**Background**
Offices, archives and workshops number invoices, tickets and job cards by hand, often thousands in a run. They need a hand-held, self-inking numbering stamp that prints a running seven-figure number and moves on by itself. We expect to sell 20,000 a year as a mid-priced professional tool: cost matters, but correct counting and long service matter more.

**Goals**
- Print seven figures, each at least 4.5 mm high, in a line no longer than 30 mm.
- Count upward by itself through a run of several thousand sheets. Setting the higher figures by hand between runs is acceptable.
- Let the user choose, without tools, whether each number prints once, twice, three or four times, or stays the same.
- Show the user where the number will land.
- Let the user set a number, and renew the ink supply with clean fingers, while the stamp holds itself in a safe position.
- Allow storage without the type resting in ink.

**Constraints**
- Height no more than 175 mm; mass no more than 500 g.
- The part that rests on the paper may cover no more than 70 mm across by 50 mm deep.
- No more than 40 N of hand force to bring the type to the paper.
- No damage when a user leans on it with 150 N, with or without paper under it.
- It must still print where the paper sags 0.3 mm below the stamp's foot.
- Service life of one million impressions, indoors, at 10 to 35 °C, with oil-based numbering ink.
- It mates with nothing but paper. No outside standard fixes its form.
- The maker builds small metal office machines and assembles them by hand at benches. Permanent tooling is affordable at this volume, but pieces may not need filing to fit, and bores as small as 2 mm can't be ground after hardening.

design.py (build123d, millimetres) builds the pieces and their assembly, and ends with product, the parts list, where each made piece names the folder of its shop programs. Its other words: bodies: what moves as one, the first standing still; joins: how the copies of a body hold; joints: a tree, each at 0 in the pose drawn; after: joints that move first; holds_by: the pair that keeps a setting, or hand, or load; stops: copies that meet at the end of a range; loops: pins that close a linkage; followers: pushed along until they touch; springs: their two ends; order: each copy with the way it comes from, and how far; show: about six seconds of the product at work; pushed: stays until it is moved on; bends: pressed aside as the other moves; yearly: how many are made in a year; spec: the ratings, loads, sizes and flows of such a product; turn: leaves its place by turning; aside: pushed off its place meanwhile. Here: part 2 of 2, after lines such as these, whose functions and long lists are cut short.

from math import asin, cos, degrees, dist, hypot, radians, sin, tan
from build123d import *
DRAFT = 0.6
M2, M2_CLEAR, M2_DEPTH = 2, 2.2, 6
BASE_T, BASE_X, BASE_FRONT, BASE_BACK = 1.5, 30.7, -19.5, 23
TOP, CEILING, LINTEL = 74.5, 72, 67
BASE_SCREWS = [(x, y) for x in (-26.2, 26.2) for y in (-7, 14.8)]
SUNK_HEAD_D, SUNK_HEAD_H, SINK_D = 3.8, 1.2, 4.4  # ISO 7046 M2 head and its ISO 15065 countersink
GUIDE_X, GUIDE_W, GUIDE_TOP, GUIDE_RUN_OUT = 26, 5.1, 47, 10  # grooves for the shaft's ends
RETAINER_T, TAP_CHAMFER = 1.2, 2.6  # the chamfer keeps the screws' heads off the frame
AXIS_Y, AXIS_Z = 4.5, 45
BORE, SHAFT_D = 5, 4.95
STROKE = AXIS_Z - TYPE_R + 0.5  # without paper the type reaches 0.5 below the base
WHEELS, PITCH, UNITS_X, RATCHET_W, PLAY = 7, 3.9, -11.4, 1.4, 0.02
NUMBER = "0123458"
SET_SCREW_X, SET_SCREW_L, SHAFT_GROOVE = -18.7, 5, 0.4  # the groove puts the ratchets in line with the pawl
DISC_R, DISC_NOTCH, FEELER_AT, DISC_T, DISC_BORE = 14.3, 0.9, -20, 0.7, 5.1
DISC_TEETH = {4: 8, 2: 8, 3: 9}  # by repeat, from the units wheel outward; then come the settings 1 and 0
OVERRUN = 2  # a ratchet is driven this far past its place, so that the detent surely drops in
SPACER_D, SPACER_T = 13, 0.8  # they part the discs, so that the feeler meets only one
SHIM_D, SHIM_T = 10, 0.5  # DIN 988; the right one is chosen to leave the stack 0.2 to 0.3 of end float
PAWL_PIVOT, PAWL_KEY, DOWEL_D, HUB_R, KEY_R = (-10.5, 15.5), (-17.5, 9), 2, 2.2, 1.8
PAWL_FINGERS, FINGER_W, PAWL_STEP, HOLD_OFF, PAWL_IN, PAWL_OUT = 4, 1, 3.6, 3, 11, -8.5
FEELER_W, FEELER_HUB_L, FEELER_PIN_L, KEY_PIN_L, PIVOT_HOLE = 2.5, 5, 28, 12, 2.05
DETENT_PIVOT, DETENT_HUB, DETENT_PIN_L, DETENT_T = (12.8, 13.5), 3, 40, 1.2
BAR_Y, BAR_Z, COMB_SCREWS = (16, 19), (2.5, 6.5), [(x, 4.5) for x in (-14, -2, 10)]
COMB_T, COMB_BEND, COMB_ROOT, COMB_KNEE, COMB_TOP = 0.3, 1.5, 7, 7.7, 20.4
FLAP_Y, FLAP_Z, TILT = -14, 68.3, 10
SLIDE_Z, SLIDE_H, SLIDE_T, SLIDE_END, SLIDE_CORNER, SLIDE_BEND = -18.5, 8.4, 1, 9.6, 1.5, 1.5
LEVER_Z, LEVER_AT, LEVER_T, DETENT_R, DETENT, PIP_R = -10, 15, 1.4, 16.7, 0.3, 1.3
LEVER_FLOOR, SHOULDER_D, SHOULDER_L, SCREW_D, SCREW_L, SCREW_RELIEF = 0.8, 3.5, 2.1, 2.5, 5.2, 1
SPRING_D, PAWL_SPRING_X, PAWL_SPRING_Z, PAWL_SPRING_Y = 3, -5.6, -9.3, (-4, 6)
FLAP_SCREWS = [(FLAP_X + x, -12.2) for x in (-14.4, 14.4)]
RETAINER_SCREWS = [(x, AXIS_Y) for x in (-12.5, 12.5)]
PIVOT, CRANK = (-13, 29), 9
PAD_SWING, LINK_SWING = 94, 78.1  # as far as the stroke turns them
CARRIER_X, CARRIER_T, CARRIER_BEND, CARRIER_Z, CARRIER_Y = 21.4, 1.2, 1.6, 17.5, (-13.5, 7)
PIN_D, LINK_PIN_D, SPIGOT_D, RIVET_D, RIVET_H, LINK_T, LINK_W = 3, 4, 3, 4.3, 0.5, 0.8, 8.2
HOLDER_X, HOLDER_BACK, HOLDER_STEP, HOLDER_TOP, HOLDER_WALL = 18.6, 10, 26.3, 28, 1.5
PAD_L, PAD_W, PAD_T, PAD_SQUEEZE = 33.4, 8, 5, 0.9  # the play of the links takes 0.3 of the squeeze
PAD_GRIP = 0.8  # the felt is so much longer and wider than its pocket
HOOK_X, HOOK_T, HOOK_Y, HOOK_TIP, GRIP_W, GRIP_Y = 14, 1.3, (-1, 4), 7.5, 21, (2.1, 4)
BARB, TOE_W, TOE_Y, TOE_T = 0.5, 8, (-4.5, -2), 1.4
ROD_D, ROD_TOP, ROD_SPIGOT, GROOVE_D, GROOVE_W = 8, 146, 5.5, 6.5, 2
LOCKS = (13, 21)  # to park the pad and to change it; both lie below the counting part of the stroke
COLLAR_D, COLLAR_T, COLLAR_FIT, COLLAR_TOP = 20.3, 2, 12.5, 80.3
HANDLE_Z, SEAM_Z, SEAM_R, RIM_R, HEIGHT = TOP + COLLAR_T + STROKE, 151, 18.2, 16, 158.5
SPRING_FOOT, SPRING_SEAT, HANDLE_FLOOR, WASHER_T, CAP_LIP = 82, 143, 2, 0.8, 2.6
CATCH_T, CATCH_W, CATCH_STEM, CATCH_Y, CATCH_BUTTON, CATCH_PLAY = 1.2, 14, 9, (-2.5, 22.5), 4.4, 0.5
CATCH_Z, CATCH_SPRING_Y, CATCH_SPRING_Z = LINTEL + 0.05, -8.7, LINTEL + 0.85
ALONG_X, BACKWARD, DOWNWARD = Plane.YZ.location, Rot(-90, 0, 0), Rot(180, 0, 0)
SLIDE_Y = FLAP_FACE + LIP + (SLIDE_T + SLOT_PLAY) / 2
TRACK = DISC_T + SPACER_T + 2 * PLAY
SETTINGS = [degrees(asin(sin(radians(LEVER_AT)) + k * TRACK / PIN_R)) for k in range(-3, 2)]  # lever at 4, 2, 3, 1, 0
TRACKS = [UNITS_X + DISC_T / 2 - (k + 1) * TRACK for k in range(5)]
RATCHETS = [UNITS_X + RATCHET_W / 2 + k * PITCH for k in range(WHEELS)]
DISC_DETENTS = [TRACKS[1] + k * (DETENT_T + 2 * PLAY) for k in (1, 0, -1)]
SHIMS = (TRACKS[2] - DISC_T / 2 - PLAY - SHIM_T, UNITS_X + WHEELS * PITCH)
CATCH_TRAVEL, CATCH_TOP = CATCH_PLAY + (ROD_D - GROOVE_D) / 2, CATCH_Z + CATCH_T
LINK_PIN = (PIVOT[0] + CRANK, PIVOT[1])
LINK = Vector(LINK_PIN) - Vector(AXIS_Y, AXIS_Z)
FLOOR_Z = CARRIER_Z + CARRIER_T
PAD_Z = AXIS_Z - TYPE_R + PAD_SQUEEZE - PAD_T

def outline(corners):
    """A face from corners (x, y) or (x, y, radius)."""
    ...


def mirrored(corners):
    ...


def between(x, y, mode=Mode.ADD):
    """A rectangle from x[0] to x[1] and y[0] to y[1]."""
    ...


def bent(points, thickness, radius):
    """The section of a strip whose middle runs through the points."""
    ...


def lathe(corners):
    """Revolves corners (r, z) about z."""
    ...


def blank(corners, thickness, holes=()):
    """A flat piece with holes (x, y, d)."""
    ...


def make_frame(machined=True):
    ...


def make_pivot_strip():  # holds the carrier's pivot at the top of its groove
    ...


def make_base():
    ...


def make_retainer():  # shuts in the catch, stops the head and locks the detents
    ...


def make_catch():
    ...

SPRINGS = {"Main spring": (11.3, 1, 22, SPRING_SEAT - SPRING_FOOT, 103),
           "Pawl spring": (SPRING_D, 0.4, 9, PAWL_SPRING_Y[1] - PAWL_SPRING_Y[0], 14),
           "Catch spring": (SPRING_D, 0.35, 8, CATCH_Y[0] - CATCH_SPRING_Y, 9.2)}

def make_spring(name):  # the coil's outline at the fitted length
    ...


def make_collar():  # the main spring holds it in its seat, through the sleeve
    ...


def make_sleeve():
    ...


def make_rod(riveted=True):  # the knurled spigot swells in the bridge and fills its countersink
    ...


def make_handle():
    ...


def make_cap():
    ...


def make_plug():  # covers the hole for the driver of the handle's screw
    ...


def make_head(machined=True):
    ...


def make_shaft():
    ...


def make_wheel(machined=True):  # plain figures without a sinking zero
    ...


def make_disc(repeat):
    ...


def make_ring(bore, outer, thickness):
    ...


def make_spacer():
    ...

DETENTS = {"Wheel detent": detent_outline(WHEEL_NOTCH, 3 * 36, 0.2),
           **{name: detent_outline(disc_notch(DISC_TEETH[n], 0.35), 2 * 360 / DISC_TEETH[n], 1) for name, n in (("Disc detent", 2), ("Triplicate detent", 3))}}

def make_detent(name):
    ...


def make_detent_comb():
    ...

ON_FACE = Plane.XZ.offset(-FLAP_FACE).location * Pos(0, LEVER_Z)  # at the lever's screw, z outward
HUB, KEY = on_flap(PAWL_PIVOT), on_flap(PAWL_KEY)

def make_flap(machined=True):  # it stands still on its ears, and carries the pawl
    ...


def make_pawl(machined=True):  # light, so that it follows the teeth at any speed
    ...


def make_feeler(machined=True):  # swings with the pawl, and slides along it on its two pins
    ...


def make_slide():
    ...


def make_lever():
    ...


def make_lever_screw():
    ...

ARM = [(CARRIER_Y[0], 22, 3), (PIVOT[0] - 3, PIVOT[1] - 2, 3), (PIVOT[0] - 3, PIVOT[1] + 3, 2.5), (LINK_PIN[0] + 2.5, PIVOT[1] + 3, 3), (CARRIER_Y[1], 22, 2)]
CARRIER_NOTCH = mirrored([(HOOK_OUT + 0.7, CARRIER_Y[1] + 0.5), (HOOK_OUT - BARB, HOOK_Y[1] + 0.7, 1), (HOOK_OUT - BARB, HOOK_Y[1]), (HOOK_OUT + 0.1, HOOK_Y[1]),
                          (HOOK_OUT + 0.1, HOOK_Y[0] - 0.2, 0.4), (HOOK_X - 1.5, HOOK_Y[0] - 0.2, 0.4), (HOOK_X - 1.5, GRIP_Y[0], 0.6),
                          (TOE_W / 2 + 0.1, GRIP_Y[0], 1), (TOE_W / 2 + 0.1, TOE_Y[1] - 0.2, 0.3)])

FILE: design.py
def make_carrier():
    with BuildPart() as p:
        with BuildSketch(Plane.XZ):
            x, z = CARRIER_X - CARRIER_T / 2, CARRIER_Z + CARRIER_T / 2
            add(bent([(-x, AXIS_Z), (-x, z), (x, z), (x, AXIS_Z)], CARRIER_T, CARRIER_BEND))
        extrude(amount=CARRIER_X, both=True)
        with BuildSketch(Plane.YZ):
            add(outline([(CARRIER_Y[0], 0), *ARM, (CARRIER_Y[1], 0)]))
            with Locations(PIVOT, LINK_PIN):
                Circle(SPIGOT_D / 2, mode=Mode.SUBTRACT)
        extrude(amount=CARRIER_X + 1, both=True, mode=Mode.INTERSECT)
        with Locations((0, 0, CARRIER_Z)):
            add(blank(CARRIER_NOTCH, CARRIER_T), mode=Mode.SUBTRACT)
    return p.part

LINK_OUTLINE = [(x, y, LINK_W / 2 - 0.1) for x, y in ((-LINK_W / 2, -LINK_W / 2), (LINK.length + LINK_W / 2, -LINK_W / 2),
                                                      (LINK.length + LINK_W / 2, LINK_W / 2), (-LINK_W / 2, LINK_W / 2))]
LINK_HOLES = [(0, 0, SHAFT_D + 0.1), (LINK.length, 0, LINK_PIN_D + 0.1)]


def make_link():
    return blank(LINK_OUTLINE, LINK_T, LINK_HOLES)


def spigot(riveted):
    """The end of a pin that is riveted in the carrier's arm. Before riveting, it has the metal to fill its hole and make its head."""
    r, head, loose = SPIGOT_D / 2, RIVET_D / 2, SPIGOT_D / 2 - 0.05
    if riveted:
        return [(0, -CARRIER_T - RIVET_H), (head, -CARRIER_T - RIVET_H), (head, -CARRIER_T), (r, -CARRIER_T), (r, 0)]
    length = (r**2 * CARRIER_T + head**2 * RIVET_H) / loose**2
    return [(0, -length), (loose, -length), (loose, 0)]


def pivot_pin_outline(riveted=True):
    end = GUIDE_X - CARRIER_X - 0.3
    return [*spigot(riveted), (2.3, 0), (2.3, 1.9), (PIN_D / 2, 1.9), (PIN_D / 2, end), (0, end)]


def link_pin_outline(riveted=True):
    r, neck = LINK_PIN_D / 2, LINK_T + 0.2
    return [*spigot(riveted), (r, 0), (r, neck), (r + 0.8, neck), (r + 0.8, neck + 0.6), (0, neck + 0.6)]


def make_pivot_pin(riveted=True):
    return lathe(pivot_pin_outline(riveted))


def make_link_pin(riveted=True):
    return lathe(link_pin_outline(riveted))


TOE_Z = CARRIER_Z - 0.1


def toe_window():
    """The room over the toe. It lies in front of the ink well, which stays closed."""
    with BuildPart() as p:
        with BuildSketch(Plane.XY.offset(TOE_Z - 0.5)):
            between((-TOE_W / 2 - 0.05, TOE_W / 2 + 0.05), (TOE_Y[0] - 0.05, TOE_Y[1]))
        extrude(amount=HOLDER_TOP - TOE_Z + 1, taper=-1)
        with BuildSketch(Plane.YZ):  # the toe's top, with its lead-in
            add(outline([(TOE_Y[0] - 1, TOE_Z - 0.9), (TOE_Y[0] + 1, TOE_Z), (0, TOE_Z), (0, TOE_Z - 1)]))
        extrude(amount=TOE_W, both=True, mode=Mode.SUBTRACT)
    return p.part


def make_holder():
    front, wall = CARRIER_Y[0] + 0.2, HOLDER_WALL
    middle, depth = (front + HOLDER_BACK) / 2, HOLDER_BACK - front
    with BuildPart() as p:
        with BuildSketch(Plane.XY.offset(FLOOR_Z)), Locations((0, middle)):
            RectangleRounded(2 * HOLDER_X, depth, 1)
        extrude(amount=HOLDER_STEP - FLOOR_Z, taper=1)
        fillet(p.edges().group_by(Axis.Z)[-1], 0.6)
        with BuildSketch(Plane.XY.offset(HOLDER_STEP - 1)), Locations((0, middle + 0.4)):
            RectangleRounded(2 * HOLDER_X - 2, depth - 1.4, 1.4)
        extrude(amount=HOLDER_TOP - HOLDER_STEP + 1, taper=1)
        fillet(p.edges().group_by(Axis.Z)[-1], 1)
        with BuildSketch(Plane.XY.offset(FLOOR_Z)), Locations((0, middle)):  # hollow underside
            RectangleRounded(2 * HOLDER_X - 2 * wall, depth - 2 * wall, 0.8)
        extrude(amount=PAD_Z - wall - FLOOR_Z, taper=1, mode=Mode.SUBTRACT)
        with BuildSketch(Plane.XY.offset(PAD_Z - wall)):
            between((wall + 0.6 - HOLDER_X, HOLDER_X - wall - 0.6), (front + wall + 0.7, AXIS_Y - PAD_W / 2 - wall))
        extrude(amount=HOLDER_TOP - PAD_Z, taper=3, mode=Mode.SUBTRACT)
        with BuildSketch(Plane.XY.offset(PAD_Z)), Locations((0, AXIS_Y)):
            Rectangle(PAD_L - PAD_GRIP, PAD_W - PAD_GRIP)
        extrude(amount=PAD_T, taper=-1, mode=Mode.SUBTRACT)
        with BuildSketch(Plane.XY.offset(PAD_Z - wall)):  # grip
            between((-GRIP_W / 2, GRIP_W / 2), GRIP_Y)
        extrude(amount=HOOK_TIP + wall - PAD_Z, taper=DRAFT)
        with BuildPart(mode=Mode.PRIVATE) as hooks:  # pinched together, they pass the carrier's barbs
            with BuildSketch(Plane.XY.offset(PAD_Z - wall)):
                for x in (-HOOK_X, HOOK_X):
                    between((x - HOOK_T / 2, x + HOOK_T / 2), HOOK_Y)
            extrude(amount=HOOK_TIP + wall - PAD_Z, taper=0.5)
            with BuildSketch(Plane.YZ):
                add(outline([(HOOK_Y[0], PAD_Z), (HOOK_Y[0], HOOK_TIP + 3), (GRIP_Y[0] - 1, HOOK_TIP), (HOOK_Y[1], HOOK_TIP), (HOOK_Y[1], PAD_Z)]))
            extrude(amount=HOLDER_X, both=True, mode=Mode.INTERSECT)
        add(hooks.part)
        with BuildSketch(Plane.XY.offset(TOE_Z - TOE_T)):  # toe under the carrier's floor
            between((-TOE_W / 2, TOE_W / 2), (TOE_Y[0], TOE_Y[1] + wall))
        extrude(amount=HOLDER_TOP - TOE_Z, taper=-DRAFT)
        add(toe_window(), mode=Mode.SUBTRACT)
    return p.part


PAD = [(x, y, 0.5) for x, y in mirrored([(PAD_L / 2, -PAD_W / 2), (PAD_L / 2, PAD_W / 2)])]


def make_pad():
    return blank(PAD, PAD_T)


# ---------------------------------------------------------------- bought parts

def make_pan_screw(d, length):
    return lathe([(0, -length), (d / 2, -length), (d / 2, 0), (d, 0), (d, 0.8 * d, 0.4 * d), (0, 0.8 * d)])


def make_sunk_screw(length):
    r, rim = SUNK_HEAD_D / 2, (SINK_D - SUNK_HEAD_D) / 2
    return lathe([(0, -length), (M2 / 2, -length), (M2 / 2, -SUNK_HEAD_H), (r, -rim), (r, 0), (0, 0)])


def make_set_screw():
    return lathe([(0, -SET_SCREW_L), (0.5, -SET_SCREW_L), (M2 / 2, 0.5 - SET_SCREW_L), (M2 / 2, 0), (0, 0)])


def make_dowel(length):
    r = DOWEL_D / 2
    return lathe([(0, 0), (r - 0.1, 0), (r, 0.35), (r, length - 0.35), (r - 0.1, length), (0, length)])


def make_wave_spring():  # its outline at the fitted length
    return Pos(0, 0, LEVER_FLOOR) * make_ring(4.4, 5.8, SHOULDER_L - LEVER_FLOOR)


STEM = Pos(0, AXIS_Y, 0)
SHAFT = Pos(0, AXIS_Y, AXIS_Z)
FLAP = Pos(0, FLAP_Y, FLAP_Z) * Rot(-TILT, 0, 0)
SCREW = FLAP * ON_FACE
UNITS_LIFT = 2.8  # the pawl holds the units wheel at its overrun, and its detent so many degrees up the ramp


def detent_place(x, lift=0):
    return SHAFT * Pos(x - DETENT_T / 2, *DETENT_PIVOT) * Rot(-lift, 0, 0) * Pos(0, -DETENT_PIVOT[0], -DETENT_PIVOT[1]) * ALONG_X


if __name__ == "__main__":
    wheel, link, strip, spacer, shim = make_wheel(), make_link(), make_pivot_strip(), make_spacer(), make_ring(BORE, SHIM_D, SHIM_T)
    pivot_pin, link_pin, wheel_detent, disc_detent = make_pivot_pin(), make_link_pin(), make_detent("Wheel detent"), make_detent("Disc detent")
    discs = [SHAFT * Pos(x - DISC_T / 2, 0, 0) * Rot(360 / teeth, 0, 0) * ALONG_X * make_disc(n) for x, (n, teeth) in zip(TRACKS, DISC_TEETH.items())]
    assembly = Compound(children=[
        Location() * make_frame(),  # Frame-1
        Location() * make_base(),  # Base-1
        *[Pos(x, y, 0) * DOWNWARD * make_sunk_screw(6) for x, y in BASE_SCREWS],  # Base screw
        *[Pos(0, PIVOT[0]) * Rot(0, 0, a) * Pos(0, -PIVOT[0]) * strip for a in (0, 180)],  # Pivot strip
        Pos(0, 0, LINTEL - RETAINER_T) * make_retainer(),  # Retainer-1
        *[Pos(x, y, LINTEL - RETAINER_T) * DOWNWARD * make_sunk_screw(5) for x, y in RETAINER_SCREWS],  # Retainer screw
        *[Pos(x, y, LINTEL - RETAINER_T) * DOWNWARD * make_pan_screw(M2, 6) for x, y in FLAP_SCREWS],  # Flap screw

        Pos(0, 0, CATCH_Z) * make_catch(),  # Catch-1
        Pos(0, CATCH_SPRING_Y, CATCH_SPRING_Z) * BACKWARD * make_spring("Catch spring"),  # Catch spring-1
        STEM * make_collar(),  # Collar-1
        STEM * Pos(0, 0, TOP + COLLAR_T) * make_sleeve(),  # Sleeve-1
        STEM * Pos(0, 0, SPRING_FOOT) * make_spring("Main spring"),  # Main spring-1
        STEM * make_rod(),  # Rod-1
        STEM * make_handle(),  # Handle-1
        STEM * Pos(0, 0, ROD_TOP + HANDLE_FLOOR) * make_ring(4.3, 9, WASHER_T),  # Handle washer-1
        STEM * Pos(0, 0, ROD_TOP + HANDLE_FLOOR + WASHER_T) * make_pan_screw(4, 8),  # Handle screw-1
        STEM * make_cap(),  # Cap-1
        STEM * make_plug(),  # Plug-1
        SHAFT * make_head(),  # Head-1
        SHAFT * ALONG_X * make_shaft(),  # Shaft-1
        SHAFT * Pos(SET_SCREW_X, SHAFT_D / 2 - SHAFT_GROOVE + SET_SCREW_L, 0) * BACKWARD * make_set_screw(),  # Set screw-1
        *[SHAFT * Pos(UNITS_X + k * PITCH, 0, 0) * Rot(36 * int(n) + (0 if k else OVERRUN), 0, 0) * wheel for k, n in enumerate(NUMBER[::-1])],  # Number wheel
        discs[0],  # Quadruplicate disc-1
        discs[1],  # Duplicate disc-1
        discs[2],  # Triplicate disc-1
        *[SHAFT * Pos(x + (TRACK - SPACER_T) / 2, 0, 0) * ALONG_X * spacer for x in TRACKS[:3]],  # Spacer
        *[SHAFT * Pos(x, 0, 0) * ALONG_X * shim for x in SHIMS],  # Shim
        *[detent_place(x, 0 if k else UNITS_LIFT) * wheel_detent for k, x in enumerate(RATCHETS)],  # Wheel detent
        *[detent_place(x) * disc_detent for x in DISC_DETENTS[:2]],  # Disc detent
        detent_place(DISC_DETENTS[2]) * make_detent("Triplicate detent"),  # Triplicate detent-1
        SHAFT * Pos(-DETENT_PIN_L / 2, *DETENT_PIVOT) * ALONG_X * make_dowel(DETENT_PIN_L),  # Detent pin-1
        SHAFT * make_detent_comb(),  # Detent comb-1
        *[SHAFT * Pos(x, BAR_Y[1] + COMB_T, z) * BACKWARD * make_pan_screw(M2, 3) for x, z in COMB_SCREWS],  # Comb screw
        FLAP * make_flap(),  # Flap-1
        FLAP * Pos(PAWL_SPRING_X, PAWL_SPRING_Y[0], PAWL_SPRING_Z) * BACKWARD * make_spring("Pawl spring"),  # Pawl spring-1
        FLAP * make_pawl(),  # Pawl-1
        FLAP * Pos(TRACKS[3], 0, 0) * make_feeler(),  # Feeler-1
        FLAP * Pos(TRACKS[3] + FEELER_W / 2 - FEELER_HUB_L, *HUB) * ALONG_X * make_dowel(FEELER_PIN_L),  # Pawl pin-1
        FLAP * Pos(TRACKS[3] - FEELER_W / 2, *KEY) * ALONG_X * make_dowel(KEY_PIN_L),  # Key pin-1
        FLAP * make_slide(),  # Selector slide-1
        SCREW * Rot(0, 0, -LEVER_AT) * make_lever(),  # Selector lever-1
        SCREW * make_wave_spring(),  # Wave spring-1
        SCREW * Rot(0, 0, 65) * make_lever_screw(),  # Lever screw-1
        Location() * make_carrier(),  # Pad carrier-1
        *[Pos(s * CARRIER_X, *PIVOT) * Rot(0, s * 90, 0) * pivot_pin for s in (1, -1)],  # Pivot pin
        *[Pos(s * CARRIER_X, *LINK_PIN) * Rot(0, s * 90, 0) * link_pin for s in (1, -1)],  # Link pin
        *[SHAFT * Plane((s * (CARRIER_X + 0.1 + LINK_T / 2) - LINK_T / 2, 0, 0), (0, LINK.X, LINK.Y), (1, 0, 0)).location * link for s in (1, -1)],  # Link
        Location() * make_holder(),  # Pad holder-1
        Pos(0, AXIS_Y, PAD_Z) * make_pad(),  # Ink pad-1
    ])


def at(place, x=0, y=0, z=0):
    return list((place * Pos(x, y, z)).position)


def copies(name, count):
    return [f"{name}-{k + 1}" for k in range(count)]


def sunk_screw(length):
    return {"bought": f"countersunk screw ISO 7046 M2x{length} with locking patch", "material": "steel", "finish": "nickel", "grams": 0.2,
            "threads": [{"male": True, "d": M2, "pitch": 0.4, "from": [0, 0, -SUNK_HEAD_H], "to": [0, 0, -length]}]}


def dowel(length):
    return {"bought": f"hardened dowel pin DIN 6325 2 m6 x {length}", "material": "hardened steel", "finish": "steel", "grams": round(0.025 * length, 1)}


def made(material, finish, *names, **more):
    return {n: {"folder": n.lower().replace(" ", "_"), "material": material, "finish": finish, **more} for n in names}


WHEEL_COPIES = copies("Number wheel", WHEELS)
DISC_COPIES = ["Quadruplicate disc-1", "Duplicate disc-1", "Triplicate disc-1"]
DETENT_COPIES = [*copies("Wheel detent", WHEELS), *copies("Disc detent", 2), "Triplicate detent-1"]
RATCHETED = list(zip([f"wheel {k + 1}" for k in range(WHEELS)] + [f"disc {n}" for n in DISC_TEETH], WHEEL_COPIES + DISC_COPIES, DETENT_COPIES))
FEELER_COPIES = ["Feeler-1", "Pawl pin-1", "Key pin-1"]
X, Y, Z = [1, 0, 0], [0, 1, 0], [0, 0, 1]
OUTWARD = list(Vector(0, -1, 0).rotate(Axis.X, -TILT))
INWARD = [-v for v in OUTWARD]
DETENT_SWING = 12
SATIN = "satin nickel"


def one_print(sink, setting):
    """Down, lever to a setting, and up. The pawl rides over a tooth, falls to its stop, and comes back so many degrees deeper in a notch."""
    down = [(5, -2.5, 0.1), (8, -2.5, 0.1), (13, PAWL_IN, 0.1), (STROKE, PAWL_IN, 0.3)]
    up = [(13, PAWL_IN, 0.3), (9.5, sink + 3.3, 0.2), (8, sink + 0.5, 0.4), (6, sink - 1.2, 0.5), (4, sink - 1.8, 0.5), (2, sink - 1.5, 0.5), (0, sink - 0.2, 0.5)]
    moves = [{"move": {"press": mm, "pawl": angle}, "seconds": seconds, "steady": True} for mm, angle, seconds in down + up]
    return [*moves[:len(down)], {"move": {"lever.turn": LEVER_AT - setting}, "seconds": 0.3}, *moves[len(down):]]


product = {
    "name": "Automatic numbering stamp",
    "yearly": 20000,
    "spec": {"size": [2 * BASE_X, None, HEIGHT], "grams": 430, "work": [{"drive": "press", "by": "hand", "out": "press", "travel": STROKE, "newtons": 80}],
             "loads": [{"joint": "press", "newtons": 150}]},
    "pieces": {
        **made("zinc", SATIN, "Frame", "Flap", "Selector lever"),
        **made("zinc", "zinc", "Head", "Number wheel"),
        **made("steel DC01", SATIN, "Base", "Retainer", "Catch", "Pad carrier"),
        **made("steel DC01", "blackened steel", "Spacer"),
        **made("steel C45", SATIN, "Selector slide"),
        **made("steel C45", "blackened steel", *DETENTS),
        **made("spring steel", "blackened steel", "Link", "Quadruplicate disc", "Duplicate disc", "Triplicate disc"),
        **made("alloy steel 42CrMo4", "blackened steel", "Pawl", "Feeler"),
        **made("spring steel", "blackened steel", "Detent comb", flexible=True),
        **made("spring steel", "steel", *SPRINGS),
        **made("hardened shaft steel", "steel", "Shaft"),
        **made("mild steel S235", SATIN, "Rod", set=True),
        **made("cold-heading steel C10C", SATIN, "Pivot pin", "Link pin", set=True),
        **made("cold-heading steel C10C", "nickel", "Lever screw", threads=[{"male": True, "d": SCREW_D, "pitch": 0.45, "from": [0, 0, 0], "to": [0, 0, -SCREW_L]}]),
        **made("ABS", "#1c1c22 plastic", "Handle", "Cap", "Sleeve"),
        **made("PP", "#d0101c plastic", "Plug"),
        **made("acetal (POM)", "#1c1c22 plastic", "Collar", "Pivot strip"),
        **made("PP", "#17191b plastic", "Pad holder"),
        **made("felt", "black felt", "Ink pad"),
        "Base screw": sunk_screw(6),
        "Retainer screw": sunk_screw(5),
        "Flap screw": {"bought": "ISO7045 M2x6"},
        "Comb screw": {"bought": "ISO7045 M2x3"},
        "Set screw": {"bought": "ISO4026 M2x5"},
        "Handle screw": {"bought": "ISO7045 M4x8"},
        "Handle washer": {"bought": "ISO7089 M4"},
        "Shim": {"bought": "shim ring DIN 988 5x10x0.5", "material": "steel", "finish": "steel", "grams": 0.2},
        "Detent pin": dowel(DETENT_PIN_L),
        "Pawl pin": dowel(FEELER_PIN_L),
        "Key pin": dowel(KEY_PIN_L),
        "Wave spring": {"bought": "crest-to-crest wave spring for bore 6 and shaft 4, free length 2.03, 12 N at 0.97", "material": "stainless steel", "finish": "stainless steel", "grams": 0.05},
    },
    "bodies": {
        "frame": ["Frame-1"],
        "head": ["Head-1", "Rod-1", "Handle-1", "Handle washer-1", "Handle screw-1", "Cap-1", "Plug-1", "Shaft-1", "Set screw-1", *copies("Spacer", 3),
                 *copies("Shim", 2), "Detent pin-1", "Detent comb-1", *copies("Comb screw", 3)],
        **{body: [copy] for body, copy, _ in RATCHETED},
        **{f"{body} detent": [detent] for body, _, detent in RATCHETED},
        "pawl": ["Pawl-1"],
        "feeler": FEELER_COPIES,
        "lever": ["Selector lever-1"],
        "slide": ["Selector slide-1"],
        "pad": ["Pad carrier-1", "Pad holder-1", "Ink pad-1", *copies("Pivot pin", 2), *copies("Link pin", 2)],
        "links": copies("Link", 2),  # two loose links, which the shaft and the carrier keep in step
        "catch": ["Catch-1"],
    },
    "joins": [
        ["Cap-1", "Handle-1", "glue"],  # solvent cement
        ["Plug-1", "Cap-1", "snap"],
        ["Handle screw-1", "Rod-1", "glue"], ["Lever screw-1", "Flap-1", "glue"],  # thread lock
        *[[screw, "Head-1", "glue"] for screw in ("Set screw-1", *copies("Comb screw", 3))],  # thread lock
        *[[screw, "Frame-1", "glue"] for screw in copies("Flap screw", 2)],  # thread lock
        ["Rod-1", "Head-1", "stake"], ["Detent pin-1", "Head-1", "press"],
        *[[pin, "Feeler-1", "glue"] for pin in FEELER_COPIES[1:]],  # retaining compound, set in a jig
        *[[pin, "Pad carrier-1", "stake"] for pin in copies("Pivot pin", 2) + copies("Link pin", 2)],
        ["Pad holder-1", "Pad carrier-1", "snap"], ["Ink pad-1", "Pad holder-1", "press"],
    ],
    "joints": [
        {"name": "press", "type": "slide", "on": "frame", "moves": "head", "at": at(SHAFT), "axis": [0, 0, -1], "range": [0, STROKE]},
        {"name": "pad", "type": "hinge", "on": "frame", "moves": "pad", "at": [0, *PIVOT], "axis": X, "range": [-PAD_SWING, 0]},
        {"name": "links", "type": "hinge", "on": "head", "moves": "links", "at": at(SHAFT), "axis": X, "range": [-LINK_SWING, 0]},
        {"name": "pawl", "type": "hinge", "on": "frame", "moves": "pawl", "at": at(FLAP, 0, *HUB), "axis": X, "range": [PAWL_OUT, PAWL_IN], "after": {"press": LOCKS[1]}},
        {"name": "feeler", "type": "slide", "on": "pawl", "moves": "feeler", "at": at(FLAP, 0, *HUB), "axis": X, "range": [-TRACK, 3 * TRACK]},
        *[{"name": body, "type": "hinge", "on": "head", "moves": body, "at": at(SHAFT), "axis": X, "holds_by": [detent, copy],
           "after": {"press": LOCKS[1]}} for body, copy, detent in RATCHETED],
        *[{"name": f"{body} detent", "type": "hinge", "on": "head", "moves": f"{body} detent", "at": at(SHAFT, 0, *DETENT_PIVOT), "axis": X,
           "range": [-DETENT_SWING, UNITS_LIFT]} for body, _, _ in RATCHETED],
        # the lever doesn't lift square: it rocks 0.6 degrees on its pointer's end, against the wave spring, as its pip leaves a dimple
        {"name": "lever", "type": "turn-slide", "on": "frame", "moves": "lever", "at": at(SCREW), "axis": OUTWARD,
         "range": {"turn": [LEVER_AT - SETTINGS[-1], LEVER_AT - SETTINGS[0]], "slide": [0, DETENT + 0.05]}, "after": {"press": LOCKS[1]}, "holds_by": ["Selector lever-1", "Flap-1"]},
        {"name": "slide", "type": "slide", "on": "frame", "moves": "slide", "at": at(FLAP, 0, SLIDE_Y, SLIDE_Z), "axis": X, "range": [-TRACK, 3 * TRACK]},
        # the catch also enters the rod's first groove, at LOCKS[0], and in either it rises by CATCH_LIFT until the handle is pressed
        {"name": "catch", "type": "slide", "on": "frame", "moves": "catch", "at": [0, AXIS_Y, CATCH_Z], "axis": [0, -1, 0],
         "range": [0, CATCH_TRAVEL], "after": {"press": LOCKS[1] + 0.1}, "holds_by": ["Catch-1", "Rod-1"]},
    ],
    "loops": [{"between": ["links", "pad"], "at": [0, *LINK_PIN], "axis": X}],
    "stops": [
        {"joint": "press", "at": 0, "between": ["Head-1", "Retainer-1"]},
        {"joint": "press", "at": STROKE, "between": ["Handle-1", "Collar-1"]},
        *[{"joint": "pawl", "at": end, "between": ["Pawl-1", "Flap-1"]} for end in (PAWL_OUT, PAWL_IN)],
        {"joint": "catch", "at": 0, "between": ["Catch-1", "Frame-1"]},
        {"joint": "catch", "at": CATCH_TRAVEL, "between": ["Catch-1", "Rod-1"]},
    ],
    "followers": [
        {"joint": "lever.slide", "between": ["Selector lever-1", "Flap-1"], "toward": -1},
        {"joint": "slide", "between": ["Selector slide-1", "Selector lever-1"], "pushed": True},
        {"joint": "feeler", "between": ["Feeler-1", "Selector slide-1"], "pushed": True},
        *[{"joint": body, "between": [copy, "Pawl-1"], "pushed": True} for body, copy, _ in RATCHETED[:PAWL_FINGERS]],
        *[{"joint": body, "between": [copy, "Feeler-1"], "pushed": True} for body, copy, _ in RATCHETED[WHEELS:]],
        *[{"joint": f"{body} detent", "between": [detent, copy], "toward": 1} for body, copy, detent in RATCHETED],
    ],
    "bends": [["Detent comb-1", detent] for detent in DETENT_COPIES],
    "springs": [
        {"copy": "Main spring-1", "from": ["frame", at(STEM, z=SPRING_FOOT)], "to": ["head", at(STEM, z=SPRING_SEAT)]},
        {"copy": "Pawl spring-1", "from": ["frame", at(FLAP, PAWL_SPRING_X, PAWL_SPRING_Y[0], PAWL_SPRING_Z)],
         "to": ["pawl", at(FLAP, PAWL_SPRING_X, PAWL_SPRING_Y[1], PAWL_SPRING_Z)]},
        {"copy": "Wave spring-1", "from": ["lever", at(SCREW, z=LEVER_FLOOR)], "to": ["frame", at(SCREW, z=SHOULDER_L)]},
        {"copy": "Catch spring-1", "from": ["frame", [0, CATCH_SPRING_Y, CATCH_SPRING_Z]], "to": ["catch", [0, CATCH_Y[0], CATCH_SPRING_Z]]},
    ],
    "order": [
        {"group": "feeler", "steps": [
            {"put": ["Feeler-1"]},
            {"put": ["Pawl pin-1", "Key pin-1"], "from": X, "travel": 10},
            {"put": ["Selector slide-1"], "from": OUTWARD, "travel": 15}]},
        {"group": "flap", "steps": [
            {"put": ["Flap-1"]},
            *[{"put": [name], "from": INWARD, "travel": 20} for name in ("Pawl spring-1", "Pawl-1")],
            {"put": ["@feeler"], "from": [-1, 0, 0], "travel": 30}]},
        {"group": "carrier", "steps": [
            {"put": ["Pad carrier-1"]},
            *[{"put": [f"{name}-{k}"], "from": [side, 0, 0], "travel": 10} for k, side in ((1, 1), (2, -1)) for name in ("Pivot pin", "Link", "Link pin")]]},
        {"group": "head", "steps": [
            {"put": ["Head-1"]},
            {"put": ["Rod-1"], "from": Z, "travel": 15},
            *[{"put": [copy], "from": Y, "travel": 30} for copy in DETENT_COPIES],
            {"put": ["Detent pin-1"], "from": X, "travel": 45},
            *[{"put": [copy], "from": [0, 0, -1], "travel": 35} for copy in (*WHEEL_COPIES, *DISC_COPIES, *copies("Spacer", 3), *copies("Shim", 2))],
            {"put": ["@carrier"], "from": [0, 0, -1], "travel": 25},
            {"put": ["Shaft-1"], "from": X, "travel": 55},
            {"put": ["Set screw-1"], "from": Y, "travel": 15},
            {"put": ["Detent comb-1"], "from": Y, "travel": 25},
            {"put": copies("Comb screw", 3), "from": Y, "travel": 10}]},
        {"group": "holder", "steps": [{"put": ["Pad holder-1"]}, {"put": ["Ink pad-1"], "from": Z, "travel": 15}]},
        {"put": ["Frame-1"]},
        *[{"put": [name], "from": [0, 0, -1], "travel": 75} for name in ("Catch-1", "Catch spring-1", "@flap")],
        {"put": ["Retainer-1"], "path": [[0, 0, -0.8], [0, 40, 0]]},
        {"put": copies("Retainer screw", 2), "from": [0, 0, -1], "travel": 75},
        {"put": copies("Flap screw", 2), "from": [0, 0, -1], "travel": 75,  # with the selector at 4
         "aside": {copy: [3 * TRACK, 0, 0] for copy in (*FEELER_COPIES, "Selector slide-1")}},
        *[{"put": [name], "from": OUTWARD, "travel": 12} for name in ("Selector lever-1", "Wave spring-1", "Lever screw-1")],
        {"put": ["@head"], "from": [0, 0, -1], "travel": 150},
        {"put": copies("Pivot strip", 2), "from": [0, 0, -1], "travel": 30},
        {"put": ["Base-1"], "from": [0, 0, -1], "travel": 15},
        {"put": copies("Base screw", 4), "from": [0, 0, -1], "travel": 12},
        *[{"put": [name], "from": Z, "travel": 80} for name in ("Collar-1", "Sleeve-1", "Main spring-1")],
        {"put": ["Handle-1"], "from": Z, "travel": 45},
        *[{"put": [name], "from": Z, "travel": 20} for name in ("Handle washer-1", "Handle screw-1", "Cap-1", "Plug-1")],
        {"put": ["@holder"], "from": Y, "travel": 40},
    ],
    "show": [*one_print(0, LEVER_AT), *one_print(PAWL_STEP, SETTINGS[1])],
}
